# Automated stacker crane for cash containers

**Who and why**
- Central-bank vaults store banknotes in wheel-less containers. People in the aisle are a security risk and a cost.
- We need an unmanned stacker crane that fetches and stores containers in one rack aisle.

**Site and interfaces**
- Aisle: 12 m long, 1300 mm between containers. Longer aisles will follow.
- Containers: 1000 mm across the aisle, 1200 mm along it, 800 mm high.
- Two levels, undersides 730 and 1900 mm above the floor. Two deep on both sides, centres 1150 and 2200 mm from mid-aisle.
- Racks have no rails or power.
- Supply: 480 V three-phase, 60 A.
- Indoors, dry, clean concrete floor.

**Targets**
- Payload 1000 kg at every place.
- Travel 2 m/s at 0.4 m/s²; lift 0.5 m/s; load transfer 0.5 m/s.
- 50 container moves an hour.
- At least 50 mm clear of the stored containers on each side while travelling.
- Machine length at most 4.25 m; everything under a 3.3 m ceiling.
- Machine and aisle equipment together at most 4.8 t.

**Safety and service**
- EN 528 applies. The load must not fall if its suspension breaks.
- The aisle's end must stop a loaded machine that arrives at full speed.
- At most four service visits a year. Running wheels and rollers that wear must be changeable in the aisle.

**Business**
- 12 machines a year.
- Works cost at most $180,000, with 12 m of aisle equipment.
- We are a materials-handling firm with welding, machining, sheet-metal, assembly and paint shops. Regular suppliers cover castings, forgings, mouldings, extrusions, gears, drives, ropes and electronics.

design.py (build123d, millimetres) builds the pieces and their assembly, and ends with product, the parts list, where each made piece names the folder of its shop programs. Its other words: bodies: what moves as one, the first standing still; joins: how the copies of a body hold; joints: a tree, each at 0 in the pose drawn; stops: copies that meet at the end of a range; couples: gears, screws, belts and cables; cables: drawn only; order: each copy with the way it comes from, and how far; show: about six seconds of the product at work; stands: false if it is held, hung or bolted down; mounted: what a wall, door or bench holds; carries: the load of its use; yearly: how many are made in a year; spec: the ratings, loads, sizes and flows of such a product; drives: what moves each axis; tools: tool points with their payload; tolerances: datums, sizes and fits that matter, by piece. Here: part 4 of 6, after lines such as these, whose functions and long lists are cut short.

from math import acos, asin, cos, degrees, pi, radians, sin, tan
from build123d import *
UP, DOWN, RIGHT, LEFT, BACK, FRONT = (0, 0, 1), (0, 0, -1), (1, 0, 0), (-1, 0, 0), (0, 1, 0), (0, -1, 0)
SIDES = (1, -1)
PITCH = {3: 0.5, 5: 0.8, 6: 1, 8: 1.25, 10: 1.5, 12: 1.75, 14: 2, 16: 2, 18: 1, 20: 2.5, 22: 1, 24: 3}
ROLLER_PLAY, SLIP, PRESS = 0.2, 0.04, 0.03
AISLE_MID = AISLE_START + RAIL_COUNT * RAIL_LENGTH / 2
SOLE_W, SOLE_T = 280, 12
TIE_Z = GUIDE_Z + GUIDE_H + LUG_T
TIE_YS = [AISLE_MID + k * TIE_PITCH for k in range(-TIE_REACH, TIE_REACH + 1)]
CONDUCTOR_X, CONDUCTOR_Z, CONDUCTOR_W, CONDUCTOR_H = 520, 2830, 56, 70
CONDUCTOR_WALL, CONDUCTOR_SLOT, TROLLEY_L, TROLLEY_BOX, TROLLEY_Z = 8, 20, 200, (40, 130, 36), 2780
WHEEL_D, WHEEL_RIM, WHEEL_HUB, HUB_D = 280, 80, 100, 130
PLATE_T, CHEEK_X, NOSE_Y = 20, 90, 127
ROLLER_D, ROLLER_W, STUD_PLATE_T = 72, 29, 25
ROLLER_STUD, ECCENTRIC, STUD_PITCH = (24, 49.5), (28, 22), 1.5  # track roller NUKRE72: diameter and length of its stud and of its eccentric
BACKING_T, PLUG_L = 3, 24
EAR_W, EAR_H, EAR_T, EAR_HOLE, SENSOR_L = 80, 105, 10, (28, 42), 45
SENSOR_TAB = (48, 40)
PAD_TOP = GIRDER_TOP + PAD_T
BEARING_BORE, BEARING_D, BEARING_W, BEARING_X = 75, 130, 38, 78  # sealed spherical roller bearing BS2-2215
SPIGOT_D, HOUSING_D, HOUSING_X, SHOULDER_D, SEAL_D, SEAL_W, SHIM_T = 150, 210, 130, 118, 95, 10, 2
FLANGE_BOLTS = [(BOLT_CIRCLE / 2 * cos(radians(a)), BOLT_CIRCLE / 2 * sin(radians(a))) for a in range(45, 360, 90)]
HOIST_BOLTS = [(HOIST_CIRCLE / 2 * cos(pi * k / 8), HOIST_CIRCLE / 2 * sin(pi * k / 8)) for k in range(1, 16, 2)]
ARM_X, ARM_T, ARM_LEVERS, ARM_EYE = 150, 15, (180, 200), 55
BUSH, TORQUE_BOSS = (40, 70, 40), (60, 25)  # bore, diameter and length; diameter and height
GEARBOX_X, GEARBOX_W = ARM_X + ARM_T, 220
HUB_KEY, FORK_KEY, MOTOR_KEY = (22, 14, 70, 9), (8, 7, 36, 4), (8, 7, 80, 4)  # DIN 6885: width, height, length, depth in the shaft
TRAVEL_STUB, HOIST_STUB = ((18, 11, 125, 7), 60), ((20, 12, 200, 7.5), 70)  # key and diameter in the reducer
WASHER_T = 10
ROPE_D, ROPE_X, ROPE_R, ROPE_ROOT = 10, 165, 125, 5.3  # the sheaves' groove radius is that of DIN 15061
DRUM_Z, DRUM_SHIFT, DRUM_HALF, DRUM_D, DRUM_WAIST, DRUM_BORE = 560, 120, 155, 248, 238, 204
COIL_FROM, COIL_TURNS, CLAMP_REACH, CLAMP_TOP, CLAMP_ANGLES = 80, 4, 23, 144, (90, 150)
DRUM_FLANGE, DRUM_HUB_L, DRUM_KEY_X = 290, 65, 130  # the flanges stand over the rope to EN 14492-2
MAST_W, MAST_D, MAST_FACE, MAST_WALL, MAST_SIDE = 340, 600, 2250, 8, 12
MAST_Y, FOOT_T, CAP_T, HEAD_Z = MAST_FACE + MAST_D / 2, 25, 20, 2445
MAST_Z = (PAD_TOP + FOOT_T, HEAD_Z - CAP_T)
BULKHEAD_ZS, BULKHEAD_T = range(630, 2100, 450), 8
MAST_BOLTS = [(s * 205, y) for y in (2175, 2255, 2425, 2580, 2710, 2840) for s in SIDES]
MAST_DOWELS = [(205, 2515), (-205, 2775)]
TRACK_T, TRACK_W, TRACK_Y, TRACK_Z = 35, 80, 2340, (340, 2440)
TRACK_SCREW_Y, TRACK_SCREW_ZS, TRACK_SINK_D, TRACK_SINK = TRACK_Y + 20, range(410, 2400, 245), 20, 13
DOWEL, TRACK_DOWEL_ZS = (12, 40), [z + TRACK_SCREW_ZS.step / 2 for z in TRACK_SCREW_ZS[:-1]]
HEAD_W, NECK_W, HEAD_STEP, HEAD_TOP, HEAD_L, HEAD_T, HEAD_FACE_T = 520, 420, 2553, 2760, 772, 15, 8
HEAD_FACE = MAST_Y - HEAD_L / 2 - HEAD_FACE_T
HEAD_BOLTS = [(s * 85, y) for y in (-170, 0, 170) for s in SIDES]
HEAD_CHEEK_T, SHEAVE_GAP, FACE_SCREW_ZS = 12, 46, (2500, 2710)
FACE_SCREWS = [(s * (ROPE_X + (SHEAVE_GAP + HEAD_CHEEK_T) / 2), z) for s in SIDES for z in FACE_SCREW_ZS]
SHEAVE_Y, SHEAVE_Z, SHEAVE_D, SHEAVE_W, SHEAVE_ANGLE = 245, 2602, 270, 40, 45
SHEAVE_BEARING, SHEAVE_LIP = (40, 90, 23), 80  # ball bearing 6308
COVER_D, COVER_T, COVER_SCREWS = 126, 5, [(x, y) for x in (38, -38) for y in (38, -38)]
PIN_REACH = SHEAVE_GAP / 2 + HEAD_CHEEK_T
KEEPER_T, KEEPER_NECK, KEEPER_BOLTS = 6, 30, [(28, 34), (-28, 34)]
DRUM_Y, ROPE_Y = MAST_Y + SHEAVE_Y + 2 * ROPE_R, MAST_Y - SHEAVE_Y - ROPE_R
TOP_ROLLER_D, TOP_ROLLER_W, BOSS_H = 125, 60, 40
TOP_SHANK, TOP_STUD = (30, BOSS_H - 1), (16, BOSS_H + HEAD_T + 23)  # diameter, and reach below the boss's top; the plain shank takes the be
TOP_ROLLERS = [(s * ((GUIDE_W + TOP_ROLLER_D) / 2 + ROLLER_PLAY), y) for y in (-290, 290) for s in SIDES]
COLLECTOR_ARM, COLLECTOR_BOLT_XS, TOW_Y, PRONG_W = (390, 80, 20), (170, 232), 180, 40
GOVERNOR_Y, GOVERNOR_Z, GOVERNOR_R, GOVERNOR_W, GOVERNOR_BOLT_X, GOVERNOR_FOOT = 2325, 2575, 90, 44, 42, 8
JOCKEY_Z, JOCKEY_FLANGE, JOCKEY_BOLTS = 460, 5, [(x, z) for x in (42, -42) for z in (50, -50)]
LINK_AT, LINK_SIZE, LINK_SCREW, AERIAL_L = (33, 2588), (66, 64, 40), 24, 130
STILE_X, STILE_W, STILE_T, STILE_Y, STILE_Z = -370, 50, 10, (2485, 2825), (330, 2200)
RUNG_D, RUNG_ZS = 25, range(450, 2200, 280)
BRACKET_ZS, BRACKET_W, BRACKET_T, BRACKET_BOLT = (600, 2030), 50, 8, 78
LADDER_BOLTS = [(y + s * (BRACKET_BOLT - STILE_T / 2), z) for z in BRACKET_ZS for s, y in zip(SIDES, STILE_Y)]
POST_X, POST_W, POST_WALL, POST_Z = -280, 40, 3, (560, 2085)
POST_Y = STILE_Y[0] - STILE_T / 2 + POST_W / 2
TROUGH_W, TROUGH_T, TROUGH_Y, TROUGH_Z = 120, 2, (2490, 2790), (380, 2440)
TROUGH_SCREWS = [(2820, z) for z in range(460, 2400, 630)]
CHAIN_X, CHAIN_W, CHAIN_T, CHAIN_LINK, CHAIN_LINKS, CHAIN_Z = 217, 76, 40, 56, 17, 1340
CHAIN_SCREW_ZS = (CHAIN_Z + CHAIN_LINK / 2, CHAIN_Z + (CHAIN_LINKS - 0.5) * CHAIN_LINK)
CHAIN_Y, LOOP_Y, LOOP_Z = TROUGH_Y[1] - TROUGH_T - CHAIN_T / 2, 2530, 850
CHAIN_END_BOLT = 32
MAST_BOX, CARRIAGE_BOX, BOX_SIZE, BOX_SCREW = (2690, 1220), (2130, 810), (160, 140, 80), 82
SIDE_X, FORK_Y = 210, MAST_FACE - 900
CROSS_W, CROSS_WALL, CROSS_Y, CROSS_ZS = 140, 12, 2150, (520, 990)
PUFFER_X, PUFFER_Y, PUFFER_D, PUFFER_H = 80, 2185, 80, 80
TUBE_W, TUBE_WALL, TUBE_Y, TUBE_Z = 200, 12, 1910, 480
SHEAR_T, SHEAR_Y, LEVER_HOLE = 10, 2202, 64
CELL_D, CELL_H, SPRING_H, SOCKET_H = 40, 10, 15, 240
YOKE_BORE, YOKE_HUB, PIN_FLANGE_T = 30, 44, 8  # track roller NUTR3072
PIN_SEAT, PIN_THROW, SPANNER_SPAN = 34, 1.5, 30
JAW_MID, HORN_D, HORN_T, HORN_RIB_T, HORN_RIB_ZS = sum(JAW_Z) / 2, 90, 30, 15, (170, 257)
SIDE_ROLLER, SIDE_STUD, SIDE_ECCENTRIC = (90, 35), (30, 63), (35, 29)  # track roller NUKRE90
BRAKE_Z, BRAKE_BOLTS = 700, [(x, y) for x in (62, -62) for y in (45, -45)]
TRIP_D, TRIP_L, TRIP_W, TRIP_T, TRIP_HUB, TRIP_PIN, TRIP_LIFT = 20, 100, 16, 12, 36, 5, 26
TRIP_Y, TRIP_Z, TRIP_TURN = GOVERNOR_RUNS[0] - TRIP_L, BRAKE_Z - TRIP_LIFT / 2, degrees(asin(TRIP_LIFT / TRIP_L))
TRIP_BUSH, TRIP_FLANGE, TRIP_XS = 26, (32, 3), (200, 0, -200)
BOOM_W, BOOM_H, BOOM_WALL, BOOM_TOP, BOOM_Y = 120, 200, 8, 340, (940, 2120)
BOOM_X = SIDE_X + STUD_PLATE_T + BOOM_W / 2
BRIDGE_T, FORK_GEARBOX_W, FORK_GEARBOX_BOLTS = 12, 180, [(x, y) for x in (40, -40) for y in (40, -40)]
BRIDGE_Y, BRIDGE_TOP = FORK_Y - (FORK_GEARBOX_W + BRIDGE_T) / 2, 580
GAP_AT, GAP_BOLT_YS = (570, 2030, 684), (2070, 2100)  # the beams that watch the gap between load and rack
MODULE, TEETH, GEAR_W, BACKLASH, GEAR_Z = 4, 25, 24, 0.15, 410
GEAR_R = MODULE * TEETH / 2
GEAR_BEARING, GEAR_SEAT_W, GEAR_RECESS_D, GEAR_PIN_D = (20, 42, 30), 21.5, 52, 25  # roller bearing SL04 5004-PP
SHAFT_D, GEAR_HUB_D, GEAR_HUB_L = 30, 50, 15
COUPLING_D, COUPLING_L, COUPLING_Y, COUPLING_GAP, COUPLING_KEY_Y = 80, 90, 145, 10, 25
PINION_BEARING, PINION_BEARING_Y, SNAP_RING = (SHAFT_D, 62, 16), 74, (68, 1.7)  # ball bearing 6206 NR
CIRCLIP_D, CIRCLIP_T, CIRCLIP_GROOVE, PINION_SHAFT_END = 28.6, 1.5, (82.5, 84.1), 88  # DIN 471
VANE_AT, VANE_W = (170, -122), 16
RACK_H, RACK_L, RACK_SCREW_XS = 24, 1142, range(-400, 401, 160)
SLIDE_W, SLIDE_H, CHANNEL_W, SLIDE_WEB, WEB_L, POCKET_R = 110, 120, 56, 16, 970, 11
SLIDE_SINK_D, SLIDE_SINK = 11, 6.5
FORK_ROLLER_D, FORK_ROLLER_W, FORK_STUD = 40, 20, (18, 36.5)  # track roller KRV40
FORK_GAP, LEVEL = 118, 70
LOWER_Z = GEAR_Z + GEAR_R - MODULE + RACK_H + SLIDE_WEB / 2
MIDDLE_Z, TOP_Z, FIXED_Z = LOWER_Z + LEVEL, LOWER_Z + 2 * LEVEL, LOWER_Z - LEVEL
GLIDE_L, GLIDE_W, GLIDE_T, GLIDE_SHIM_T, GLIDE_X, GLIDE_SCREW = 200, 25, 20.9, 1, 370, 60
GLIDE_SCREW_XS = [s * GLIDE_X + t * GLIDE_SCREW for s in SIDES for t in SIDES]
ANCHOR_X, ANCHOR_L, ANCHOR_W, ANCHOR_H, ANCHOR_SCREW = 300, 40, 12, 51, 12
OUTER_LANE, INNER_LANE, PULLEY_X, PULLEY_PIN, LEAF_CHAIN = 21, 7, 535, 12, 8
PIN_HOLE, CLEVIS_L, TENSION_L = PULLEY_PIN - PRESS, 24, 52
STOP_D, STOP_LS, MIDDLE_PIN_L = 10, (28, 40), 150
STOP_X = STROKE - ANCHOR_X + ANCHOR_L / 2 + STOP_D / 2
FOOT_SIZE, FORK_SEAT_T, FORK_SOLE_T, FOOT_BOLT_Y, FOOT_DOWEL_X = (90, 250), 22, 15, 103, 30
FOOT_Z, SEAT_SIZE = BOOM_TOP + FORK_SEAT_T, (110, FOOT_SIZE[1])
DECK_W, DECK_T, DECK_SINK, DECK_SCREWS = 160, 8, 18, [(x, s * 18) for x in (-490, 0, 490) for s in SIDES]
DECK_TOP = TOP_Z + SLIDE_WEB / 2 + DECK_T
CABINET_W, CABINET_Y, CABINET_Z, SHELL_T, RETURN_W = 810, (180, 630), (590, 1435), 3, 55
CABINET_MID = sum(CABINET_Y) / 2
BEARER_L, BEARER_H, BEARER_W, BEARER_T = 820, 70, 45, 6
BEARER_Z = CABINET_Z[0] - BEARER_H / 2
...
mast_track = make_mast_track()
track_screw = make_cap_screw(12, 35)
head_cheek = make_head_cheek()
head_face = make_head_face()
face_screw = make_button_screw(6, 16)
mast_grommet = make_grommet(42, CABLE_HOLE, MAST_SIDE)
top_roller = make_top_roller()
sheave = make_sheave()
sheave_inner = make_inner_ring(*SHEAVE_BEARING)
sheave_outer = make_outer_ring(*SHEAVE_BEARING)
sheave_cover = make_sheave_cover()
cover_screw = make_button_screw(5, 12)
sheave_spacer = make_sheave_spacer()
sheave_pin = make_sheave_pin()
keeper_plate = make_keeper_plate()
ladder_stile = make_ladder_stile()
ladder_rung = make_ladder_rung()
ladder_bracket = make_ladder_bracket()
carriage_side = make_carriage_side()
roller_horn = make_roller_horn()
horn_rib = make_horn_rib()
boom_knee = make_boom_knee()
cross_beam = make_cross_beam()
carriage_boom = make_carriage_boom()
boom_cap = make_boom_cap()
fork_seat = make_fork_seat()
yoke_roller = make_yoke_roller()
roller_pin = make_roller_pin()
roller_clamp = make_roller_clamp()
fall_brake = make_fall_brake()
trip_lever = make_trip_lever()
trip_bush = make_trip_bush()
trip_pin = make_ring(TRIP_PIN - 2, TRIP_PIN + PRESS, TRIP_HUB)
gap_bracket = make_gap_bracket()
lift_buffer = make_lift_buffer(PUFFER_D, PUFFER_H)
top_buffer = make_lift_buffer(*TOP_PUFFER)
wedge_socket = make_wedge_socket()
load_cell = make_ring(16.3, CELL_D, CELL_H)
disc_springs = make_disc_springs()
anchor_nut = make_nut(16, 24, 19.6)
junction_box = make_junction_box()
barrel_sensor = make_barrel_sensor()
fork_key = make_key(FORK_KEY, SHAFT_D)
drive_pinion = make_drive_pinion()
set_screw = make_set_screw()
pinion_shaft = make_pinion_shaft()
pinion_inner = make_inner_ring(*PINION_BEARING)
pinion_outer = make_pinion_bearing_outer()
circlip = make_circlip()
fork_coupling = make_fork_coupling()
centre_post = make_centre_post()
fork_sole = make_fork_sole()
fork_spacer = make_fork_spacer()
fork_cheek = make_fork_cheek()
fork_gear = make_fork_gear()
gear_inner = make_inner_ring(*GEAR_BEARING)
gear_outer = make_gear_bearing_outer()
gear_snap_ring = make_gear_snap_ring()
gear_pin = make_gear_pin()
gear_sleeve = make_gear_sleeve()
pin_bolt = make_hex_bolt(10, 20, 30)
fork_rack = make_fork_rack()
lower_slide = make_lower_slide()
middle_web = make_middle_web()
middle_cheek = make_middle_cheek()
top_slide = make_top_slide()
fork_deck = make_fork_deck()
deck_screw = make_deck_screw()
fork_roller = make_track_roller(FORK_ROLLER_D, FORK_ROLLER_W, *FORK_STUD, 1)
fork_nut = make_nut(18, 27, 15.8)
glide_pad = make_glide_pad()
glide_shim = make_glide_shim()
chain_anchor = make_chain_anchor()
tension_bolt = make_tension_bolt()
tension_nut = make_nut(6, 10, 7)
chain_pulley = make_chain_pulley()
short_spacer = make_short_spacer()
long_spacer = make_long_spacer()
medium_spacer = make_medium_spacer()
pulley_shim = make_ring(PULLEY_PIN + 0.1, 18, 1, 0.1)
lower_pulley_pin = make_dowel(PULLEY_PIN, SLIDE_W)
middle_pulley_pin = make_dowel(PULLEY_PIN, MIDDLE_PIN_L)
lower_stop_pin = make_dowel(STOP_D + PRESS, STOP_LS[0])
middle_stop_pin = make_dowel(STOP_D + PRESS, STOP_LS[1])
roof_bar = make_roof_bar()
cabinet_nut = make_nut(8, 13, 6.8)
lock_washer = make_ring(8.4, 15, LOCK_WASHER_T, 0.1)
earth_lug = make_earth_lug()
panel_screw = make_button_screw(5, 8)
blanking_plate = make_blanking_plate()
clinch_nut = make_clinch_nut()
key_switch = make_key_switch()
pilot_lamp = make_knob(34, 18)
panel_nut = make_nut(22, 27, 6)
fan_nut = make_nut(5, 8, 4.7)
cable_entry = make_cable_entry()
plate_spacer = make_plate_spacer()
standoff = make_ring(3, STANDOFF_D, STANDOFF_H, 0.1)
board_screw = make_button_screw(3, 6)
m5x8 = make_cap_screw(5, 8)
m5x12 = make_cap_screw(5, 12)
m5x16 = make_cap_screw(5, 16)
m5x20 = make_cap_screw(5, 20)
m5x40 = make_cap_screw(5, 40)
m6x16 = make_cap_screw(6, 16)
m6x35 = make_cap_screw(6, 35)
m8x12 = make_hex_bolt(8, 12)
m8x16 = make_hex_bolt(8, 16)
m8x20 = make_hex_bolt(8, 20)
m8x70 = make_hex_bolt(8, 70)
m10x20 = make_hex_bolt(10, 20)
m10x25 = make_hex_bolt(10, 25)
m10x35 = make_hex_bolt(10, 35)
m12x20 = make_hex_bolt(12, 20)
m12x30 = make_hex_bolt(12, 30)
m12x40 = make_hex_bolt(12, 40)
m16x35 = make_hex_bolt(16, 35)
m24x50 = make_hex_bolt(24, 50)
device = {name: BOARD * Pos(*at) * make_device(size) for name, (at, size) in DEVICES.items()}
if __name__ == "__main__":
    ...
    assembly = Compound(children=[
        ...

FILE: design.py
        *[place * hub_key for place in (*AXLES, *(DRUM * Pos(0, 0, s * DRUM_KEY_X) for s in SIDES))],  # Hub key
        STACKS[2] * Pos(0, 0, GEARBOX_X + GEARBOX_W / 2) * make_key(*TRAVEL_STUB),  # Reducer key-1
        STACKS[4] * Pos(0, 0, GEARBOX_X + GEARBOX_W / 2) * make_key(*HOIST_STUB),  # Hoist key-1
        *[stack * Pos(0, 0, WHEEL_HUB / 2) * axle_sleeve for stack in STACKS[1::2]],  # Axle sleeve
        *[stack * Pos(0, 0, BEARING_X + BEARING_W / 2) * axle_inner for stack in STACKS],  # Axle bearing inner
        *[stack * Pos(0, 0, BEARING_X + BEARING_W / 2) * axle_outer for stack in STACKS],  # Axle bearing outer
        *[stack * Pos(0, 0, CHEEK_X + PLATE_T) * housing_shim for stack in STACKS],  # Housing shim
        *[stack * Pos(0, 0, CHEEK_X + PLATE_T + SHIM_T) * bearing_housing for stack in STACKS],  # Bearing housing
        *[stack * Pos(x, y, HOUSING_X) * m12x40 for stack in STACKS for x, y in FLANGE_BOLTS],  # Housing bolt
        *[stack * Pos(0, 0, HOUSING_X - SEAL_W) * end_cap for stack in BLIND_STACKS],  # Housing cap
        *[drive * Pos(0, 0, HOUSING_X - SEAL_W) * lip_seal for drive in DRIVES],  # Lip seal
        DRIVES[0] * Pos(0, 0, ARM_X) * make_torque_arm(),  # Torque arm-1
        DRIVES[1] * Pos(0, 0, ARM_X) * make_hoist_arm(),  # Hoist arm-1
        *[DRIVES[0] * on((x, y, ARM_X), DOWN) * m12x30 for x, y in FLANGE_BOLTS],  # Reducer bolt
        *[DRIVES[1] * on((x, y, ARM_X), DOWN) * m16x35 for x, y in HOIST_BOLTS],  # Hoist bolt
        *[drive * Pos(lever, 0, ARM_X + (ARM_T - BUSH[2]) / 2) * torque_bush for drive, lever in zip(DRIVES, ARM_LEVERS)],  # Torque bush
        *[drive * Pos(0, 0, GEARBOX_X + GEARBOX_W) * end_disc for drive in DRIVES],  # End disc
        *[drive * Pos(0, 0, GEARBOX_X + GEARBOX_W + WASHER_T) * m16x35 for drive in DRIVES],  # End bolt
        STACKS[2] * Pos(0, 0, GEARBOX_X) * make_gearmotor(TRAVEL_DRIVE, 12, FLANGE_BOLTS),  # Travel gearmotor-1
        STACKS[2] * Pos(0, 0, GEARBOX_X) * make_hollow_shaft(TRAVEL_DRIVE),  # Travel output-1
        STACKS[4] * Pos(0, 0, GEARBOX_X) * make_gearmotor(HOIST_DRIVE, 16, HOIST_BOLTS),  # Hoist gearmotor-1
        STACKS[4] * Pos(0, 0, GEARBOX_X) * make_hollow_shaft(HOIST_DRIVE),  # Hoist output-1
        WOUND * make_rope_drum(),  # Rope drum-1
        *[DRUM * flip * Pos(0, 0, DRUM_HALF) * drum_hub for flip in FLIPS],  # Drum hub
        WOUND * make_rope_coil(1),  # Right rope coil-1
        WOUND * make_rope_coil(-1),  # Left rope coil-1
        *[place * rope_clamp for place in CLAMPS],  # Rope clamp
        *[place * Pos(0, 0, CLAMP_TOP) * m12x40 for place in CLAMPS],  # Clamp bolt

        Pos(0, MAST_Y, PAD_TOP) * make_mast_foot(),  # Mast foot-1
        *[Pos(s * PUFFER_X, PUFFER_Y, MAST_Z[0]) * buffer_pedestal for s in SIDES],  # Buffer pedestal
        *[Pos(x, y, MAST_Z[0]) * m24x50 for x, y in MAST_BOLTS],  # Mast bolt
        *[Pos(x, y, PAD_TOP - 20) * mast_dowel for x, y in MAST_DOWELS],  # Mast dowel
        Pos(0, MAST_FACE + MAST_WALL) * ACROSS * make_mast_front(),  # Mast front-1
        Pos(0, MAST_FACE + MAST_D) * ACROSS * make_mast_back(),  # Mast back-1
        Pos(MAST_W / 2 - MAST_SIDE, 0) * ALONG * make_mast_right(),  # Mast right-1
        Pos(-MAST_W / 2, 0) * ALONG * make_mast_left(),  # Mast left-1
        *[Pos(0, MAST_Y, z) * mast_bulkhead for z in BULKHEAD_ZS],  # Mast bulkhead
        *[Pos(0, MAST_Y, z) * edge_guard for z in BULKHEAD_ZS],  # Edge guard
        *[Pos(place.position) * Pos(0, -EAR_T / 2) * ACROSS * limit_tab for place in LIMITS],  # Limit tab
        Pos(0, MAST_Y, MAST_Z[1]) * make_mast_cap(),  # Mast cap-1
        *[place * mast_track for place in TRACKS],  # Mast track
        *[on((s * (MAST_W / 2 + TRACK_T - TRACK_SINK), TRACK_SCREW_Y, z), (s, 0, 0)) * track_screw for s in SIDES for z in TRACK_SCREW_ZS],  # Track screw
        *[on((s * (MAST_W / 2 - MAST_SIDE), TRACK_SCREW_Y, z), (s, 0, 0)) * track_dowel for s in SIDES for z in TRACK_DOWEL_ZS],  # Track dowel
        Pos(0, GOVERNOR_Y, JOCKEY_Z) * ALONG * make_tension_pulley(),  # Tension pulley-1
        *[on((x, MAST_FACE - JOCKEY_FLANGE, JOCKEY_Z + z), FRONT) * m8x16 for x, z in JOCKEY_BOLTS],  # Pulley bolt
        Pos(0, GOVERNOR_Y, GOVERNOR_Z) * ALONG * make_overspeed_governor(),  # Overspeed governor-1
        *[Pos(s * GOVERNOR_BOLT_X, GOVERNOR_Y, HEAD_Z + HEAD_T + GOVERNOR_FOOT) * m10x20 for s in SIDES],  # Governor bolt
        Pos(0, MAST_Y, HEAD_Z) * make_head_floor(),  # Head floor-1
        *[Pos(x, MAST_Y + y, HEAD_Z + HEAD_T) * m16x35 for x, y in HEAD_BOLTS],  # Head bolt
        *[side * Pos(ROPE_X + x, 0, SHEAVE_Z) * ALONG * head_cheek for x in (-PIN_REACH, SHEAVE_GAP / 2) for side in HEAD_SIDES],  # Head cheek
        *[side * Pos(0, -HEAD_L / 2) * ACROSS * head_face for side in HEAD_SIDES],  # Head face
        *[side * on((x, HEAD_FACE - MAST_Y, z), FRONT) * face_screw for side in HEAD_SIDES for x, z in FACE_SCREWS],  # Face screw
        Pos(0, MAST_Y, HEAD_TOP - HEAD_T) * make_head_roof(),  # Head roof-1
        *[on(at, way) * mast_grommet for at, way in MAST_GROMMETS],  # Mast grommet
        *[Pos(x, MAST_Y + y, HEAD_TOP) * boss for x, y in TOP_ROLLERS],  # Boss

        *[Pos(x, MAST_Y + y, HEAD_TOP + BOSS_H) * top_roller for x, y in TOP_ROLLERS],  # Top roller
        *[on((x, MAST_Y + y, HEAD_TOP - HEAD_T), DOWN) * anchor_nut for x, y in TOP_ROLLERS],  # Top roller nut
        *[place * sheave for place in SHEAVES],  # Sheave
        *[place * sheave_inner for place in SHEAVES],  # Sheave bearing inner
        *[place * sheave_outer for place in SHEAVES],  # Sheave bearing outer
        *[place * Pos(0, 0, SHEAVE_BEARING[2] / 2) * sheave_cover for place in SHEAVES],  # Sheave cover
        *[place * Pos(x, y, SHEAVE_BEARING[2] / 2 + COVER_T) * cover_screw for place in SHEAVES for x, y in COVER_SCREWS],  # Cover screw
        *[place * flip * sheave_spacer for place in SHEAVES for flip in FLIPS],  # Sheave spacer
        *[place * sheave_pin for place in SHEAVES],  # Sheave pin
        *[place * Pos(0, 0, PIN_REACH) * keeper_plate for place in SHEAVES],  # Keeper plate
        *[place * Pos(x, y, PIN_REACH + KEEPER_T) * m8x16 for place in SHEAVES for x, y in KEEPER_BOLTS],  # Keeper bolt
        LINK * Pos(-LINK_AT[0], 0, -BACKING_T) * make_link_plate(),  # Link plate-1
        LINK * make_data_link(),  # Data link-1
        *[LINK * Pos(0, s * LINK_SCREW, 30) * m5x40 for s in SIDES],  # Optic screw
        Pos(0, MAST_Y, HEAD_TOP) * make_collector_arm(),  # Collector arm-1
        *[Pos(x, MAST_Y, HEAD_TOP + COLLECTOR_ARM[2]) * m10x35 for x in COLLECTOR_BOLT_XS],  # Arm bolt
        Pos(CONDUCTOR_X, MAST_Y, TROLLEY_Z) * make_current_collector(),  # Current collector-1
        *[Pos(STILE_X, y) * ladder_stile for y in STILE_Y],  # Ladder stile
        *[on((STILE_X, STILE_Y[0] + STILE_T / 2, z), BACK) * ladder_rung for z in RUNG_ZS],  # Ladder rung
        *[Pos(-MAST_W / 2, y - s * STILE_T / 2, z) * flip * ladder_bracket for s, y, flip in zip(SIDES, STILE_Y, FLIPS) for z in BRACKET_ZS],  # Ladder bracket
        *[on((-MAST_W / 2 - BRACKET_T, y, z), LEFT) * m12x20 for y, z in LADDER_BOLTS],  # Ladder bolt
        Pos(POST_X, POST_Y, POST_Z[0]) * make_beacon_post(),  # Beacon post-1
        Pos(POST_X, POST_Y, POST_Z[1]) * make_beacon(),  # Beacon-1
        Pos(MAST_W / 2, 0) * make_chain_trough(),  # Chain trough-1
        *[on((MAST_W / 2 + TROUGH_T, y, z), RIGHT) * m8x12 for y, z in TROUGH_SCREWS],  # Trough bolt
        Pos(CHAIN_X, TROUGH_Y[1] - TROUGH_T, CHAIN_Z) * ACROSS * make_cable_chain(),  # Cable chain-1
        *[on((CHAIN_X, TROUGH_Y[1], z), BACK) * m8x12 for z in CHAIN_SCREW_ZS],  # Trough bolt

        *[Pos(x, 0) * ALONG * carriage_side for x in (SIDE_X, -SIDE_X - STUD_PLATE_T)],  # Carriage side
        *[place * roller_horn for place in HORNS],  # Roller horn
        *[place * horn_rib for place in HORN_RIBS],  # Horn rib
        Pos(0, TUBE_Y, TUBE_Z) * ALONG * make_torsion_tube(),  # Torsion tube-1
        Pos(0, SHEAR_Y) * ACROSS * make_shear_web(),  # Shear web-1
        *[Plane((0, CROSS_Y, z), BACK, way).location * cross_beam for z, way in zip(CROSS_ZS, (LEFT, RIGHT))],  # Cross beam
        *[Pos(s * BOOM_X, BOOM_Y[1], BOOM_TOP - BOOM_H / 2) * ACROSS * carriage_boom for s in SIDES],  # Carriage boom
        *[Pos(s * BOOM_X, y, BOOM_TOP - BOOM_H / 2) * turn * ACROSS * boom_cap for y, turn in zip(BOOM_Y, HALF_TURNS) for s in SIDES],  # Boom cap
        *[place * boom_knee for place in BOOM_KNEES],  # Boom knee
        *[half * Pos(ANCHOR_X, 0, BOOM_TOP) * fork_seat for half in FORK_HALVES],  # Fork seat
        Pos(0, BRIDGE_Y + BRIDGE_T) * ACROSS * make_motor_bridge(),  # Motor bridge-1
        Pos(CHAIN_X, LOOP_Y, LOOP_Z) * make_chain_bracket(),  # Chain bracket-1
        Pos(CHAIN_X, LOOP_Y, LOOP_Z) * make_chain_end(),  # Chain end-1
        *[Pos(CHAIN_X, LOOP_Y + s * CHAIN_END_BOLT, LOOP_Z + EAR_T) * m8x20 for s in SIDES],  # Chain bolt
        *[place * Pos(PIN_THROW, 0) * yoke_roller for place in ROLLER_PINS],  # Carriage roller
        *[place * roller_pin for place in ROLLER_PINS],  # Roller pin
        *[place * Pos(0, 0, ROLLER_W) * roller_clamp for place in ROLLER_PINS],  # Roller clamp
        *[place * on((0, 0, -STUD_PLATE_T - PIN_FLANGE_T), DOWN) * m8x70 for place in ROLLER_PINS],  # Roller bolt
        *[place * side_roller for place in SIDE_ROLLERS],  # Side roller
        *[place * on((0, 0, -HORN_T), DOWN) * side_roller_nut for place in SIDE_ROLLERS],  # Side roller nut
        *[place * fall_brake for place in BRAKES],  # Fall brake
        *[place * on((x, y, -STUD_PLATE_T), DOWN) * m12x40 for place in BRAKES for x, y in BRAKE_BOLTS],  # Brake bolt
        TRIP * make_trip_shaft(),  # Trip shaft-1
        *[TRIP * Pos(0, 0, x) * trip_lever for x in TRIP_XS],  # Trip lever
        *[TRIP * on((0, -TRIP_HUB / 2, x), BACK) * trip_pin for x in TRIP_XS],  # Trip pin
        *[on((s * SIDE_X, TRIP_Y, TRIP_Z), (-s, 0, 0)) * trip_bush for s in SIDES],  # Trip bush
        *[place * gap_bracket for place in GAP_BRACKETS],  # Gap bracket
        *[place * on((BRACKET_T, y - GAP_AT[1], 0), RIGHT) * m8x20 for place in GAP_BRACKETS for y in GAP_BOLT_YS],  # Gap bolt
        *[on((s * SIDE_X, *CARRIAGE_BOX), (-s, 0, 0)) * mast_grommet for s in SIDES],  # Carriage grommet
        *[on((s * PUFFER_X, PUFFER_Y, CROSS_ZS[0] - CROSS_W / 2), DOWN) * lift_buffer for s in SIDES],  # Lift buffer
        *[on((s * PUFFER_X, PUFFER_Y, CROSS_ZS[1] + CROSS_W / 2), UP) * top_buffer for s in SIDES],  # Top buffer
        *[Pos(s * ROPE_X, ROPE_Y, ANCHOR_Z) * wedge_socket for s in SIDES],  # Wedge socket
        *[on((s * ROPE_X, ROPE_Y, ANCHOR_Z), DOWN) * load_cell for s in SIDES],  # Rope load cell
        *[on((s * ROPE_X, ROPE_Y, ANCHOR_Z - CELL_H), DOWN) * disc_springs for s in SIDES],  # Disc springs
        *[on((s * ROPE_X, ROPE_Y, ANCHOR_Z - CELL_H - SPRING_H), DOWN) * anchor_nut for s in SIDES],  # Anchor nut
        *[place * junction_box for place in BOXES[:2]],  # Junction box
        BOXES[2] * make_code_reader(),  # Code reader-1
        *[place * Pos(0, s * BOX_SCREW, 3) * m5x12 for place in BOXES for s in SIDES],  # Box screw
        *[place * barrel_sensor for place in EAR_SENSORS[:3] + TAB_SENSORS[:3] + GAP_SENSORS],  # Photo sensor
        *[place * barrel_sensor for place in LIMITS],  # Lift limit sensor
        *[place * barrel_sensor for place in TAB_SENSORS[3:5]],  # Fork centre sensor
        TAB_SENSORS[5] * make_lift_reflector(),  # Lift reflector-1

        FORK_MOTOR * make_gearmotor(FORK_DRIVE, 10, FORK_GEARBOX_BOLTS),  # Fork gearmotor-1
        FORK_MOTOR * make_hollow_shaft(FORK_DRIVE),  # Fork output-1
        *[FORK_MOTOR * on((x, y, -BRIDGE_T), DOWN) * m10x25 for x, y in FORK_GEARBOX_BOLTS],  # Bridge bolt
        SHAFT * make_fork_shaft(),  # Fork shaft-1
        *[place * pinion_shaft for place in PINIONS],  # Pinion shaft
        *[place * Pos(0, 0, z) * fork_key for place in PINIONS for z in pinion_keys()],  # Fork key
        *[place * Pos(0, 0, -COUPLING_KEY_Y) * fork_key for place in COUPLINGS],  # Fork key
        *[place * fork_coupling for place in COUPLINGS],  # Fork coupling
        SHAFT * make_key(MOTOR_KEY, SHAFT_D),  # Fork motor key-1
        *[place * drive_pinion for place in PINIONS],  # Drive pinion
        *[place * on((-SHAFT_D / 2 - 8, 0, (GEAR_W + GEAR_HUB_L) / 2), LEFT) * set_screw for place in PINIONS],  # Set screw
        *[place * on((-SHAFT_D / 2 - 8, 0, s * COUPLING_KEY_Y), LEFT) * set_screw for place in COUPLINGS for s in SIDES],  # Set screw
        *[place * flip * Pos(0, 0, PINION_BEARING_Y) * pinion_inner for place in PINIONS for flip in FLIPS],  # Pinion bearing inner
        *[place * flip * Pos(0, 0, PINION_BEARING_Y) * pinion_outer for place in PINIONS for flip in FLIPS],  # Pinion bearing outer
        *[place * flip * Pos(0, 0, CIRCLIP_GROOVE[0]) * circlip for place in PINIONS for flip in FLIPS],  # Circlip
        *[half * Pos(ANCHOR_X, 0, FOOT_Z) * fork_sole for half in FORK_HALVES],  # Fork sole
        *[half * Pos(ANCHOR_X, s * FOOT_BOLT_Y, FOOT_Z + FORK_SOLE_T) * m16x35 for half in FORK_HALVES for s in SIDES],  # Fork bolt
        *[half * Pos(ANCHOR_X + FOOT_DOWEL_X, FOOT_BOLT_Y, FOOT_Z - DOWEL[1] / 2) * dowel for half in FORK_HALVES],  # Fork dowel
        *[half * Pos(ANCHOR_X, 0, FOOT_Z + FORK_SOLE_T) * fork_spacer for half in FORK_HALVES],  # Fork spacer
        *[half * Pos(0, -FORK_GAP / 2) * ACROSS * fork_cheek for half in FORK_HALVES],  # Fork cheek
        *[half * Pos(VANE_AT[0] - SENSOR_TAB[0] / 2 - EAR_T, 0) * ALONG * centre_post for half in INNER_HALVES],  # Centre post
        *[place * fork_gear for place in GEARS],  # Fork gear
        *[place * gear_inner for place in GEARS],  # Gear bearing inner
        *[place * gear_outer for place in GEARS],  # Gear bearing outer
        *[place * flip * Pos(0, 0, GEAR_SEAT_W / 2) * gear_snap_ring for place in GEARS for flip in FLIPS],  # Gear snap ring
        *[place * gear_pin for place in GEARS],  # Gear pin
        *[place * gear_sleeve for place in GEARS],  # Gear sleeve
        *[place * on((0, 0, -FORK_GAP / 2 - PLATE_T), DOWN) * pin_bolt for place in GEARS],  # Pin bolt
        *[fork * Pos(0, 0, GEAR_Z + GEAR_R) * fork_rack for fork in FORKS],  # Fork rack
        *[fork * Pos(x, 0, LOWER_Z + SLIDE_WEB / 2 - SLIDE_SINK) * m6x16 for fork in FORKS for x in RACK_SCREW_XS],  # Rack screw
        *[fork * Pos(0, 0, LOWER_Z) * lower_slide for fork in FORKS],  # Lower slide
        *[fork * Pos(0, 0, MIDDLE_Z) * middle_web for fork in FORKS],  # Middle web
        *[half * Pos(0, -FORK_GAP / 2, MIDDLE_Z) * ACROSS * middle_cheek for half in FORK_HALVES],  # Middle cheek
        *[fork * Pos(0, 0, TOP_Z) * top_slide for fork in FORKS],  # Top slide
        *[half * Pos(0, 0, DECK_TOP - DECK_T) * fork_deck for half in INNER_HALVES],  # Fork deck
        *[fork * Pos(x, y, DECK_TOP - 0.04) * deck_screw for fork in FORKS for x, y in DECK_SCREWS],  # Deck screw
        *[place * fork_roller for place in FORK_ROLLERS],  # Fork roller
        *[place * on((0, 0, -PLATE_T), DOWN) * fork_nut for place in FORK_ROLLERS],  # Fork roller nut
        *[half * Pos(s * GLIDE_X, GLIDE_SHIM_T - FORK_GAP / 2, z - GLIDE_W / 2) * glide_pad for rows in ROLLER_ROWS for half in FORK_HALVES for z in rows for s in SIDES],  # Glide pad
        *[half * Pos(s * GLIDE_X, GLIDE_SHIM_T - FORK_GAP / 2, z) * ACROSS * glide_shim for rows in ROLLER_ROWS for half in FORK_HALVES for z in rows for s in SIDES],  # Glide shim
        *[half * on((x, -FORK_GAP / 2 - PLATE_T, z), FRONT) * m6x35 for rows in ROLLER_ROWS for half in FORK_HALVES for z in rows for x in GLIDE_SCREW_XS],  # Glide screw
        *[half * Pos(ANCHOR_X, -lane, z) * flip * Pos(0, 0, SLIDE_WEB / 2) * chain_anchor for lane, z, flip in ANCHOR_ROWS for half in FORK_HALVES],  # Chain anchor
        *[half * Pos(ANCHOR_X + s * ANCHOR_SCREW, -lane, z) * flip * on((0, 0, SLIDE_SINK - SLIDE_WEB / 2), DOWN) * m6x16 for lane, z, flip in ANCHOR_ROWS[1::2] for half in FORK_HALVES for s in SIDES],  # Anchor screw
        *[place * tension_bolt for place in TENSIONERS],  # Tension bolt
        *[place * Pos(0, 0, -ANCHOR_L) * FLIPS[1] * tension_nut for place in TENSIONERS],  # Tension nut
        *[place * chain_pulley for place in PULLEYS],  # Chain pulley
        *[place * short_spacer for place in PULLEYS[:4]],  # Short spacer
        *[place * FLIPS[1] * medium_spacer for place in PULLEYS[4:]],  # Medium spacer
        *[place * long_spacer for place in PULLEYS[4:]],  # Long spacer
        *[place * on((0, 0, -ANCHOR_W / 2), DOWN) * pulley_shim for place in PULLEYS[:4]],  # Pulley shim
        *[half * Pos(PULLEY_X, SLIDE_W / 2, LOWER_Z) * ACROSS * lower_pulley_pin for half in FORK_HALVES],  # Lower pulley pin
        *[half * Pos(PULLEY_X, MIDDLE_PIN_L / 2, MIDDLE_Z) * ACROSS * middle_pulley_pin for half in FORK_HALVES],  # Middle pulley pin
        *[half * Pos(STOP_X, OUTER_LANE, LOWER_Z + SLIDE_WEB / 2 - STOP_LS[0]) * lower_stop_pin for half in FORK_HALVES],  # Lower stop pin
        *[half * Pos(STOP_X, INNER_LANE, MIDDLE_Z - STOP_LS[1] / 2) * middle_stop_pin for half in FORK_HALVES],  # Middle stop pin

        Pos(0, 0, CABINET_Z[0]) * make_cabinet_floor(),  # Cabinet floor-1
        Location() * make_cabinet_shell(),  # Cabinet shell-1
        Pos(0, ROOF_Y, CABINET_Z[1]) * make_cabinet_roof(),  # Cabinet roof-1
        *[Pos(s * ROOF_BAR_X, CABINET_MID, CABINET_Z[1]) * roof_bar for s in SIDES],  # Roof bar
        *[Pos(x, y, CABINET_Z[0] + SHELL_T) * m8x20 for x, y in FLOOR_BOLTS],  # Cabinet bolt
        *[on((x, y, CABINET_Z[0] - BEARER_T), DOWN) * cabinet_nut for x, y in FLOOR_BOLTS],  # Cabinet nut
        EARTH_BELOW * Pos(0, 0, LOCK_WASHER_T + EARTH_LUG[1]) * m8x20,  # Earth stud-1
        FASCIA_EARTH * make_weld_stud(),  # Fascia earth stud-1
        FRAME_EARTH * Pos(0, 0, LOCK_WASHER_T + EARTH_LUG[1]) * m8x12,  # Frame earth bolt-1
        *[place * lock_washer for place in EARTHS],  # Earth lock washer
        *[place * Pos(0, 0, LOCK_WASHER_T) * earth_lug for place in EARTHS],  # Earth lug
        *[place * Pos(0, 0, LOCK_WASHER_T + EARTH_LUG[1]) * cabinet_nut for place in (EARTH, FASCIA_EARTH)],  # Earth nut
        PANEL * Pos(0, 0, -SHEET_T) * make_plinth_panel(),  # Plinth panel-1
        PANEL * Pos(0, 0, -SHEET_T) * make_lower_cover(),  # Lower cover-1
        PANEL * Pos(0, 0, -SHEET_T) * make_cross_band(),  # Cross band-1
        PANEL * Pos(0, 0, -SHEET_T) * make_upper_cover(),  # Upper cover-1
        PANEL * Pos(0, 0, -SHEET_T) * make_fascia(),  # Fascia-1
        *[PANEL * Pos(*at) * panel_screw for screws in PANEL_SCREWS.values() for at in screws],  # Panel screw
        *[PANEL * Pos(*at) * blanking_plate for at in BLANKS],  # Blanking plate
        *[PANEL * Pos(*at, SHEET_T) * panel_screw for at in BLANK_SCREWS],  # Panel screw
        *[PANEL * on((*at, -SHEET_T - SHELL_T), DOWN) * clinch_nut for screws in PANEL_SCREWS.values() for at in screws],  # Clinch nut
        *[place * on((s * ENTRY_SCREW_X, 0, -SHELL_T), DOWN) * clinch_nut for place in ENTRIES[:2] for s in SIDES],  # Clinch nut
        *[PANEL * on((*at, -SHEET_T), DOWN) * clinch_nut for at in BLANK_SCREWS],  # Clinch nut
        PANEL * Pos(*ISOLATOR_AT) * make_isolator(),  # Isolator-1
        PANEL * Pos(*DISPLAY_AT) * make_display(),  # Display-1
        *[PANEL * Pos(*at) * key_switch for at in KEY_SWITCHES],  # Key switch
        *[PANEL * Pos(*at) * pilot_lamp for at in PILOT_LAMPS],  # Pilot lamp
        PANEL * Pos(*STOP_AT) * make_knob(60, 44),  # Stop button-1
        PANEL * Pos(*SOCKET_AT) * make_knob(30, 10),  # Service socket-1
        on((WARNING_X, CABINET_Y[0] + BEARER_W - BEARER_T, BEARER_Z), FRONT) * make_knob(54, 60),  # Warning lamp-1
        *[PANEL * on((x, z, -SHEET_T), DOWN) * panel_nut for x, z in PANEL_HOLES],  # Panel nut
        on((WARNING_X, CABINET_Y[0] + BEARER_W, BEARER_Z), BACK) * panel_nut,  # Panel nut-9
        PANEL * Pos(*FAN_AT) * make_filter_fan(),  # Filter fan-1
        *[PANEL * Pos(x, z, 8) * m5x16 for x, z in shifted(FAN_SCREWS, FAN_AT)],  # Fan screw
        *[PANEL * on((x, z, -SHEET_T), DOWN) * fan_nut for x, z in shifted(FAN_SCREWS, FAN_AT)],  # Fan nut
        PANEL * Pos(*HANDLE_AT) * make_panel_handle(),  # Panel handle-1
        *[PANEL * Pos(*HANDLE_AT) * on((s * HANDLE_SPAN / 2, 0, -SHEET_T), DOWN) * m5x12 for s in SIDES],  # Handle screw
        *[place * cable_entry for place in ENTRIES],  # Cable entry
        *[place * Pos(s * ENTRY_SCREW_X, 0, ENTRY_T) * m5x20 for place in ENTRIES for s in SIDES],  # Entry screw
        *[BOARD * Pos(x, z, -BOARD_SIZE[2] - SPACER_H) * plate_spacer for x, z in BOARD_BOLTS],  # Plate spacer
        BOARD * Pos(0, 0, -BOARD_SIZE[2]) * make_mounting_plate(),  # Mounting plate-1
        *[BOARD * Pos(*at) * m8x16 for at in BOARD_BOLTS],  # Plate bolt
        device["Hoist inverter"],  # Hoist inverter-1
        device["Travel inverter"],  # Travel inverter-1
        device["Fork inverter"],  # Fork inverter-1
        device["Motion controller"],  # Motion controller-1
        device["Main breaker"],  # Main breaker-1
        device["Main contactor"],  # Main contactor-1
        device["Safety controller"],  # Safety controller-1
        device["Fuse block"],  # Fuse block-1
        device["Power supply"],  # Power supply-1
        device["Brake contactor"],  # Brake contactor-1
        device["Terminal strip"],  # Terminal strip-1
        *[BOARD * Pos(x, z, 3) * m5x8 for x, z in DEVICE_SCREWS],  # Device screw
        *[BOARD * Pos(x, z, -BOARD_SIZE[2]) * standoff for x, z in shifted(PCB_HOLES, PCB_AT)],  # Standoff
        BOARD * Pos(*PCB_AT, STANDOFF_H - BOARD_SIZE[2]) * make_brake_board(),  # Brake board-1
        *[BOARD * Pos(x, z, STANDOFF_H - BOARD_SIZE[2] + PCB_SIZE[2]) * board_screw for x, z in shifted(PCB_HOLES, PCB_AT)],  # Board screw
    ])


# Parts list

S235, S355, DC01, C45, CRMO, WEAR, POM = "mild steel S235", "structural steel S355", "steel DC01", "steel C45", "alloy steel 42CrMo4", "wear steel 450 HB", "acetal (POM)"
YELLOW, AMBER, WHITE, BLACK, BRIGHT, ZINC = "#fbd500 paint", "#ee951f paint", "#dcdcd8 paint", "black paint", "steel", "zinc steel"
DARK, GREY, RED, MOTOR = "black plastic", "light grey plastic", "#a01c14 plastic", "#3d4f63 paint"
CONDUCTOR = "enclosed conductor bar with hangers, end caps and collector trolley, 4 poles, 480 V 60 A"


def made(material, finish, *names):
    return {name: {"folder": name.lower().replace(" ", "_"), "material": material, "finish": finish} for name in names}


def bought(what, *names, **more):
    return {name: {"bought": what, **more} for name in names}


def unit(name, what, grams, finish=ZINC, threads=()):
    return bought(what, name, grams=grams, finish=finish, threads=list(threads))


def thread(d, start, way, length, male=False, pitch=None):
    return {"male": male, "d": d, "pitch": pitch or PITCH[d], "from": list(start), "to": list(Vector(start) + Vector(way) * length)}


def stud(d, length):
    return [thread(d, (0, 0, 0), DOWN, length, True)]


def roller_stud(d, length, plain):
    return [thread(d, (0, 0, -plain), DOWN, length - plain, True, STUD_PITCH)]


def gearmotor(axis, what, grams, d, holes):
    return unit(f"{axis} gearmotor", what, grams[0], MOTOR, [thread(d, (x, y, 0), UP, 22) for x, y in holes]) | unit(f"{axis} output", what, grams[1], BRIGHT)


def bearing(place, what, grams):
    return unit(f"{place} bearing inner", what, grams / 2, BRIGHT) | unit(f"{place} bearing outer", what, grams / 2, BRIGHT)


pieces = {
    **made(S235, "#6f655c paint", "Sole plate"),
    **made(S235, "#8a6a36 paint", "Overhead guide", "Guide lug"),
    **made(S235, "#1d3570 paint", "Rack tie"),
    **made(S235, AMBER, "Stand foot", "Stand plate", "Stand gusset", "Cabinet knee", "Cabinet bearer", "Sensor ear", "Sensor tab", "Wheel lid", "Bumper plate", "Bumper beam",
           "Collector arm", "Beacon post", "Boom cap", "Chain bracket", "Roof bar", "Plate spacer", "Centre post"),
    **made(S355, AMBER, "Girder bottom", "Girder top", "Girder web", "Girder rib", "Girder end", "Nose plate", "Wheel cheek", "Roller plate", "Mast pad", "Hoist cheek", "Boss",
           "Bumper flange", "Rail hook", "Bearing housing", "Torque arm", "Hoist arm", "Torque pin", "Carriage side", "Roller horn", "Horn rib", "Torsion tube", "Shear web",
           "Cross beam", "Carriage boom", "Boom knee", "Fork seat", "Motor bridge", "Fork deck"),
    **made(S355, "#2e2c2a paint", "Fork sole", "Fork spacer", "Fork cheek", "Middle cheek", "Middle web"),
    **made(S355, YELLOW, "Mast foot", "Mast front", "Mast back", "Mast right", "Mast left", "Mast bulkhead", "Mast cap", "Head floor", "Head cheek", "Head face", "Head roof"),
    **made(S235, YELLOW, "Ladder stile", "Ladder rung", "Ladder bracket", "Buffer pedestal", "Limit tab"),
    **made(S235, BLACK, "Gap bracket"),
    **made(DC01, YELLOW, "Hand hole cover"),
    **made(DC01, BRIGHT, "Housing shim", "Glide shim"),
    **made(DC01, AMBER, "Cabinet floor", "Cabinet shell", "Cabinet roof", "Plinth panel", "Fascia", "Blanking plate", "Cable tray"),
    **made(DC01, WHITE, "Lower cover", "Upper cover", "Laser plate", "Link plate"),
    **made(DC01, BLACK, "Cross band", "Chain trough"),
    **made(S235, ZINC, "Mounting plate"),
    **made(S355, "blackened steel", "Axle sleeve", "End disc", "Sheave spacer", "Sheave cover", "Keeper plate", "Roller clamp", "Gear sleeve", "Short spacer", "Medium spacer", "Long spacer", "Trip lever"),
    **made(S355, BRIGHT, "Rope drum", "Drum hub", "Chain anchor"),
    **made(C45, BRIGHT, "Sheave", "Sheave pin", "Roller pin", "Fork shaft", "Pinion shaft", "Trip shaft"),
    **made(CRMO, BRIGHT, "Wheel", "Idle axle", "Drive axle", "Drum shaft", "Fork gear", "Drive pinion", "Fork rack", "Gear pin"),
    **made(WEAR, BRIGHT, "Mast track", "Lower slide", "Top slide"),
    **made(POM, DARK, "Rail scraper", "Glide pad"),
    **made("FR4", "green plastic", "Brake board"),

    **bought("ISO4017 M8x12", "Trough bolt", "Frame earth bolt"),
    **bought("ISO4017 M8x16", "Reflector bolt", "Keeper bolt", "Plate bolt", "Pulley bolt"),
    **bought("ISO4017 M8x20", "Hanger bolt", "Cabinet bolt", "Earth stud", "Chain bolt", "Gap bolt"),
    **bought("ISO4017 M8x70", "Roller bolt"),
    **bought("ISO4017 M10x20", "Lug bolt", "Governor bolt"),
    **bought("ISO4017 M10x25", "Lid bolt", "Bridge bolt"),
    **bought("ISO4017 M10x35", "Arm bolt"),
    **bought("ISO4017 M12x20", "Ladder bolt"),
    **bought("ISO4017 M12x30", "Buffer bolt", "Hook bolt", "Reducer bolt"),
    **bought("ISO4017 M12x40", "Housing bolt", "Clamp bolt", "Brake bolt"),
    **bought("ISO4017 M16x35", "End bolt", "Head bolt", "Fork bolt", "Hoist bolt"),
    **bought("ISO4017 M24x50", "Mast bolt"),
    **bought("ISO4762 M5x8", "Device screw"),
    **bought("ISO4762 M5x12", "Switch screw", "Resistor screw", "Box screw", "Handle screw"),
    **bought("ISO4762 M5x16", "Fan screw"),
    **bought("ISO4762 M5x20", "Entry screw"),
    **bought("ISO4762 M5x40", "Optic screw"),
    **bought("ISO4762 M6x16", "Rack screw", "Anchor screw"),
    **bought("ISO4762 M6x35", "Glide screw"),
    **bought("ISO4762 M12x35", "Track screw"),
    **bought("ISO7380 M5x8", "Panel screw"),
    **bought("ISO7380 M6x12", "Hand hole screw"),
    **bought("ISO7380 M6x16", "Face screw"),
    **bought("ISO7380 M5x12", "Cover screw"),
    **bought("ISO7380 M3x6", "Board screw"),
    **bought("ISO10642 M8x20", "Deck screw"),
    **bought("ISO4026 M6x8", "Set screw"),
    **bought("ISO4032 M5", "Fan nut"),
    **bought("ISO4032 M8", "Cabinet nut", "Earth nut"),
    **bought("ISO4032 M24x1.5", "Roller nut"),

    **bought("CLINCH M5", "Clinch nut"),
    **bought("ISO7040 M6", "Tension nut"),
    **bought("ISO7040 M16", "Anchor nut", "Top roller nut"),
    **bought("ISO2338 16x40", "Mast dowel"),
    **bought("ISO2338 12x40", "Fork dowel"),
    **bought(f"STANDOFF M3x{STANDOFF_H}", "Standoff"),
    **unit("Lower pulley pin", f"hardened and ground steel shaft {PULLEY_PIN} h6, {SLIDE_W} long", 97, BRIGHT),
    **unit("Middle pulley pin", f"hardened and ground steel shaft {PULLEY_PIN} h6, {MIDDLE_PIN_L} long", 133, BRIGHT),
    **unit("Track dowel", f"hardened steel dowel pin {DOWEL[0]}x{DOWEL[1]}, {PRESS} oversize", 35, BRIGHT),
    **unit("Lower stop pin", f"hardened steel dowel pin {STOP_D}x{STOP_LS[0]}, {PRESS} oversize", 17, BRIGHT),
    **unit("Middle stop pin", f"hardened steel dowel pin {STOP_D}x{STOP_LS[1]}, {PRESS} oversize", 25, BRIGHT),
    **unit("Pulley shim", "steel shim washer DIN 988 12x18x1", 1.1, BRIGHT),
    **unit("Tension bolt", "leaf chain tension bolt M6x60, steel, with clevis and lock nut", 27, threads=stud(6, TENSION_L)),
    **unit("Fork roller nut", "hexagon nut M18x1.5 ISO 8673", 48, threads=[thread(18, (0, 0, 0), UP, 15.8, pitch=STUD_PITCH)]),
    **unit("Side roller nut", "hexagon nut M30x1.5 DIN 934", 220, threads=[thread(30, (0, 0, 0), UP, 25.6, pitch=STUD_PITCH)]),
    **unit("Trip pin", "steel spring pin ISO 8752 5x36", 3.5, "blackened steel"),
    **unit("Trip bush", "flanged sintered bronze bush 20x26x25", 42, "bronze"),
    **unit("Circlip", "steel circlip DIN 471 30x1.5", 3.3, "blackened steel"),
    **unit("Torque bush", "steel-sleeved elastic bush 40x70x40, 30 kN", 480, "blackened steel"),
    **unit("Fork coupling", "Oldham coupling 80x90, steel, bore 30, 400 N m, for 2 mm of offset", 2900, "blackened steel",
           [thread(6, (-COUPLING_D / 2, 0, s * COUPLING_KEY_Y), RIGHT, (COUPLING_D - SHAFT_D) / 2) for s in SIDES]),
    **unit("Fascia earth stud", "steel weld stud M8x12 ISO 13918", 5, threads=[thread(8, (0, 0, 1), UP, 11, True)]),
    **unit("Bumper bolt", "hexagon bolt M16x35 with captive washer", 100, threads=stud(16, 32)),
    **unit("Pin bolt", "hexagon bolt M10x20 with captive washer", 35, threads=stud(10, 17)),
    **unit("Laser plate bolt", "hexagon bolt M8x16 with captive washer", 25, "blackened steel", stud(8, 13)),
    **unit("Scraper bolt", "hexagon bolt M8x25 with captive washer", 30, threads=stud(8, 22)),
    **unit("Earth lock washer", "serrated lock washer DIN 6798 A 8.4", 1),
    **unit("Earth lug", "ring cable lug 16 mm2, M8", 9),
    **unit("Grommet", "cable grommet for a 20 mm hole", 3, "black rubber"),
    **bought("cable grommet for a 50 mm hole", "Mast grommet", "Carriage grommet", grams=12, finish="black rubber"),
    **unit("Edge guard", "rubber edge trim for 8 mm plate, 610 long", 40, "black rubber"),
    **unit("Panel nut", "mounting nut M22x1", 8, DARK, [thread(22, (0, 0, 0), UP, 6)]),
    **unit("Hub key", "parallel key DIN 6885 A 22x14x70", 160, BRIGHT),
    **unit("Reducer key", "parallel key DIN 6885 A 18x11x125", 190, BRIGHT),
    **unit("Hoist key", "parallel key DIN 6885 A 20x12x200", 370, BRIGHT),
    **unit("Fork key", "parallel key DIN 6885 A 8x7x36", 15, BRIGHT),
    **unit("Fork motor key", "parallel key DIN 6885 A 8x7x80", 34, BRIGHT),
    **bearing("Axle", "sealed spherical roller bearing BS2-2215-2RS, 75x130x38", 2100),
    **bearing("Sheave", "sealed ball bearing 6308-2RS, 40x90x23", 640),
    **bearing("Pinion", "sealed ball bearing 6206-2RS-NR with snap ring, 30x62x16", 210),
    **bearing("Gear", "sealed cylindrical roller bearing SL04 5004-PP, 20x42x30, C 40.5 kN, C0 49 kN", 200),
    **unit("Gear snap ring", "steel circlip WRE 42, 1.5 thick", 5.5, "blackened steel"),
    **unit("Lip seal", "radial shaft seal DIN 3760 A 75x95x10, NBR rubber", 45, "black rubber"),
    **unit("Housing cap", "bore end cap 95x10, steel case", 70, "blackened steel"),
    **unit("Rail roller", "sealed track roller NUKRE72 with eccentric collar, C 45 kN, C0 60 kN", 1040, BRIGHT, roller_stud(*ROLLER_STUD, STUD_PLATE_T)),
    **unit("Side roller", "sealed track roller NUKRE90 with eccentric collar, C 78 kN, C0 102 kN", 1980, BRIGHT, roller_stud(*SIDE_STUD, HORN_T)),
    **unit("Carriage roller", "sealed yoke track roller NUTR3072, C 48 kN, C0 65 kN", 700, BRIGHT),
    **unit("Fork roller", "sealed track roller KRV40-PP, C 15 kN, C0 26 kN", 250, BRIGHT, roller_stud(*FORK_STUD, PLATE_T)),
    **unit("Top roller", "guide roller 125x60 with polyurethane tyre and ball bearings on plain 30 mm C45 steel shank with M16 end", 3400, "#e0a21c paint",
           [thread(TOP_STUD[0], (0, 0, -TOP_SHANK[1]), DOWN, TOP_STUD[1] - TOP_SHANK[1], True)]),
    **unit("Chain pulley", "leaf chain pulley 62 with sealed needle bearing", 260, BRIGHT),

    **gearmotor("Travel", "helical-bevel gear motor 480 V 5.5 kW 1450 rpm, IEC 132, gearbox 10.6:1, with 30 N m brake and encoder", (118000, 6000), 12, FLANGE_BOLTS),
    **gearmotor("Hoist", "helical-bevel gear motor 480 V 15 kW 1460 rpm, IEC 160, gearbox 38:1, with 150 N m brake and encoder", (255000, 6000), 16, HOIST_BOLTS),
    **gearmotor("Fork", "helical-bevel gear motor 480 V 1.5 kW 1430 rpm, IEC 90, gearbox 45:1, with torque limiter, 20 N m brake and absolute encoder", (42000, 3000), 10, FORK_GEARBOX_BOLTS),
    **unit("Right rope coil", "steel wire rope 10 mm, 70 kN, dead turns", 1300, BRIGHT),
    **unit("Left rope coil", "steel wire rope 10 mm, left lay, 70 kN, dead turns", 1300, BRIGHT),
    **unit("Rope clamp", "drum rope clamp for 10 mm rope", 190),
    **unit("Wedge socket", "wedge socket EN 13411-7 for 10 mm rope, M16 rod", 800, threads=[thread(16, (0, 0, -52), UP, 45, True)]),
    **unit("Disc springs", "disc spring stack 40x16.3, 12 kN", 100, "blackened steel"),
    **unit("Lift buffer", "cellular polyurethane buffer 80x80 on steel plate, M12, 56 mm stroke, 30 kN", 450, "black rubber", stud(12, 16)),
    **unit("Top buffer", "rubber buffer 75x50 on steel plate, M12, 25 mm stroke, 30 kN", 400, "black rubber", stud(12, 16)),
    **unit("Fall brake", "progressive wedge safety gear 20 kN, steel, tripped by a lever, with return spring and 24 V switch", 3600, threads=[thread(12, (x, y, 0), UP, 24) for x, y in BRAKE_BOLTS]),
    **unit("Overspeed governor", "centrifugal overspeed governor 180 for 6 mm rope, grips at 0.7 m/s with 500 N, with 24 V switch", 6500),
    **unit("Tension pulley", "sprung tension pulley 180 for 6 mm rope, with 24 V slack rope switch", 5000),
    **unit("Floor rail", "crane rail S20 DIN 5901, 6 m", 119000, BRIGHT),
    **unit("Rail clip", "rail clip with captive M10 bolt", 420, "blackened steel", stud(10, SOLE_T - 0.5)),
    **unit("End buffer", "hydraulic buffer, 200 mm stroke, 16 kJ", 10500, "chrome"),
    **unit("Conductor bar", CONDUCTOR, 26000, "#9a7418 plastic", [thread(8, (0, y - AISLE_MID, TIE_Z - CONDUCTOR_Z), DOWN, 14) for y in TIE_YS]),
    **unit("Current collector", CONDUCTOR, 900, DARK),
    **unit("Cable chain", "cable chain 76x40, R 120, 39 links of 56", 3000, DARK, [thread(8, (0, z - CHAIN_Z, 0), UP, 10) for z in CHAIN_SCREW_ZS]),
    **unit("Chain end", "end bracket with strain relief for a 76x40 cable chain", 150, DARK, [thread(8, (0, s * CHAIN_END_BOLT, 0), DOWN, 10) for s in SIDES]),
    **unit("Cable entry", "cable entry frame with eight grommets and strain relief", 180, DARK),

    **unit("Aisle reflector", "laser reflector on aluminium plate", 330, WHITE),
    **unit("Lift reflector", "laser reflector 40, M18 stud", 30, GREY, stud(18, EAR_T)),
    **unit("Distance laser", "laser distance sensor 24 V 5 W", 600, DARK),
    **unit("Data link", "industrial radio modem with aerial, 24 V 4 W", 300, DARK),
    **unit("Photo sensor", "photo-electric sensor M18, 24 V 1 W", 70, "blackened steel", stud(18, 20)),
    **bought("fail-safe two-channel inductive sensor M18, range 8 mm, 24 V 0.5 W", "Lift limit sensor", "Fork centre sensor", grams=70, finish=ZINC, threads=stud(18, 20)),
    **unit("Rope load cell", "ring load cell 20 kN, steel, for slack rope and overload", 80, BRIGHT),
    **unit("Limit marker", "self-adhesive reflector strip on aluminium plate", 260, WHITE),
    **unit("Aisle end switch", "optical final limit switch 24 V 2 W", 320, "#7b8378 plastic"),
    **unit("Code reader", "bar code reader 24 V 4 W", 450, DARK),
    **unit("Junction box", "junction box with plain and safe fieldbus inputs and keyed plugs, 24 V 3 W", 1400, GREY),
    **unit("Beacon", "signal tower, red and white, 24 V 3 W", 220, "#d8502c plastic"),
    **unit("Braking resistor", "braking resistor 27 ohm 2 kW with thermal cut-out", 4200, "aluminium"),
    **unit("Isolator", "lockable isolator switch, 3 poles, 480 V 63 A", 260, "#f4cf16 plastic", stud(22, 16)),
    **unit("Display", "status display 24 V 4 W", 200, DARK, stud(22, 16)),
    **unit("Key switch", "key switch 24 V with legend plate", 80, "white plastic", stud(22, 16)),
    **unit("Pilot lamp", "LED pilot lamp 24 V 0.5 W", 40, "#6b2a14 plastic", stud(22, 16)),
    **unit("Stop button", "emergency stop button, two channels, 24 V", 110, RED, stud(22, 16)),
    **unit("Service socket", "service socket RJ45 with cap", 40, "#b8681c plastic", stud(22, 16)),
    **unit("Warning lamp", "LED warning lamp 24 V 2 W", 120, "#5a2420 plastic", stud(22, 16)),
    **unit("Filter fan", "filter fan 24 V 12 W", 800, "#96551e plastic"),
    **unit("Panel handle", "bow handle 270", 280, "#a85c10 paint", [thread(5, (s * HANDLE_SPAN / 2, 0, 0), UP, 12) for s in SIDES]),
    **unit("Hoist inverter", "inverter 480 V 32 A with safe torque off, brake contact and DC link terminals", 7500, "dark grey plastic"),
    **unit("Travel inverter", "inverter 480 V 14 A with safe torque off, brake contact and DC link terminals", 4800, "dark grey plastic"),
    **unit("Fork inverter", "inverter 480 V 4 A with safe torque off, brake contact and DC link terminals", 2800, "dark grey plastic"),
    **unit("Motion controller", "motion controller 24 V 15 W", 800, "dark grey plastic"),
    **unit("Main breaker", "circuit breaker, 3 poles, 480 V 50 A", 400, GREY),
    **unit("Main contactor", "safety contactor pair, 3 poles, 50 A, 24 V coils", 1500, GREY),
    **unit("Brake contactor", "safety contactor pair with mirror contacts, 24 V 20 A DC-13, 24 V coils", 600, GREY),
    **unit("Safety controller", "two-channel safety controller with safe fieldbus and speed monitor, 24 V 6 W", 450, "yellow plastic"),
    **unit("Fuse block", "fuse block 480 V, four groups of three fuses: 40, 20, 6 and 4 A", 900, GREY),
    **unit("Power supply", "power supply 480 V to 24 V 20 A, fused", 1200, "aluminium"),
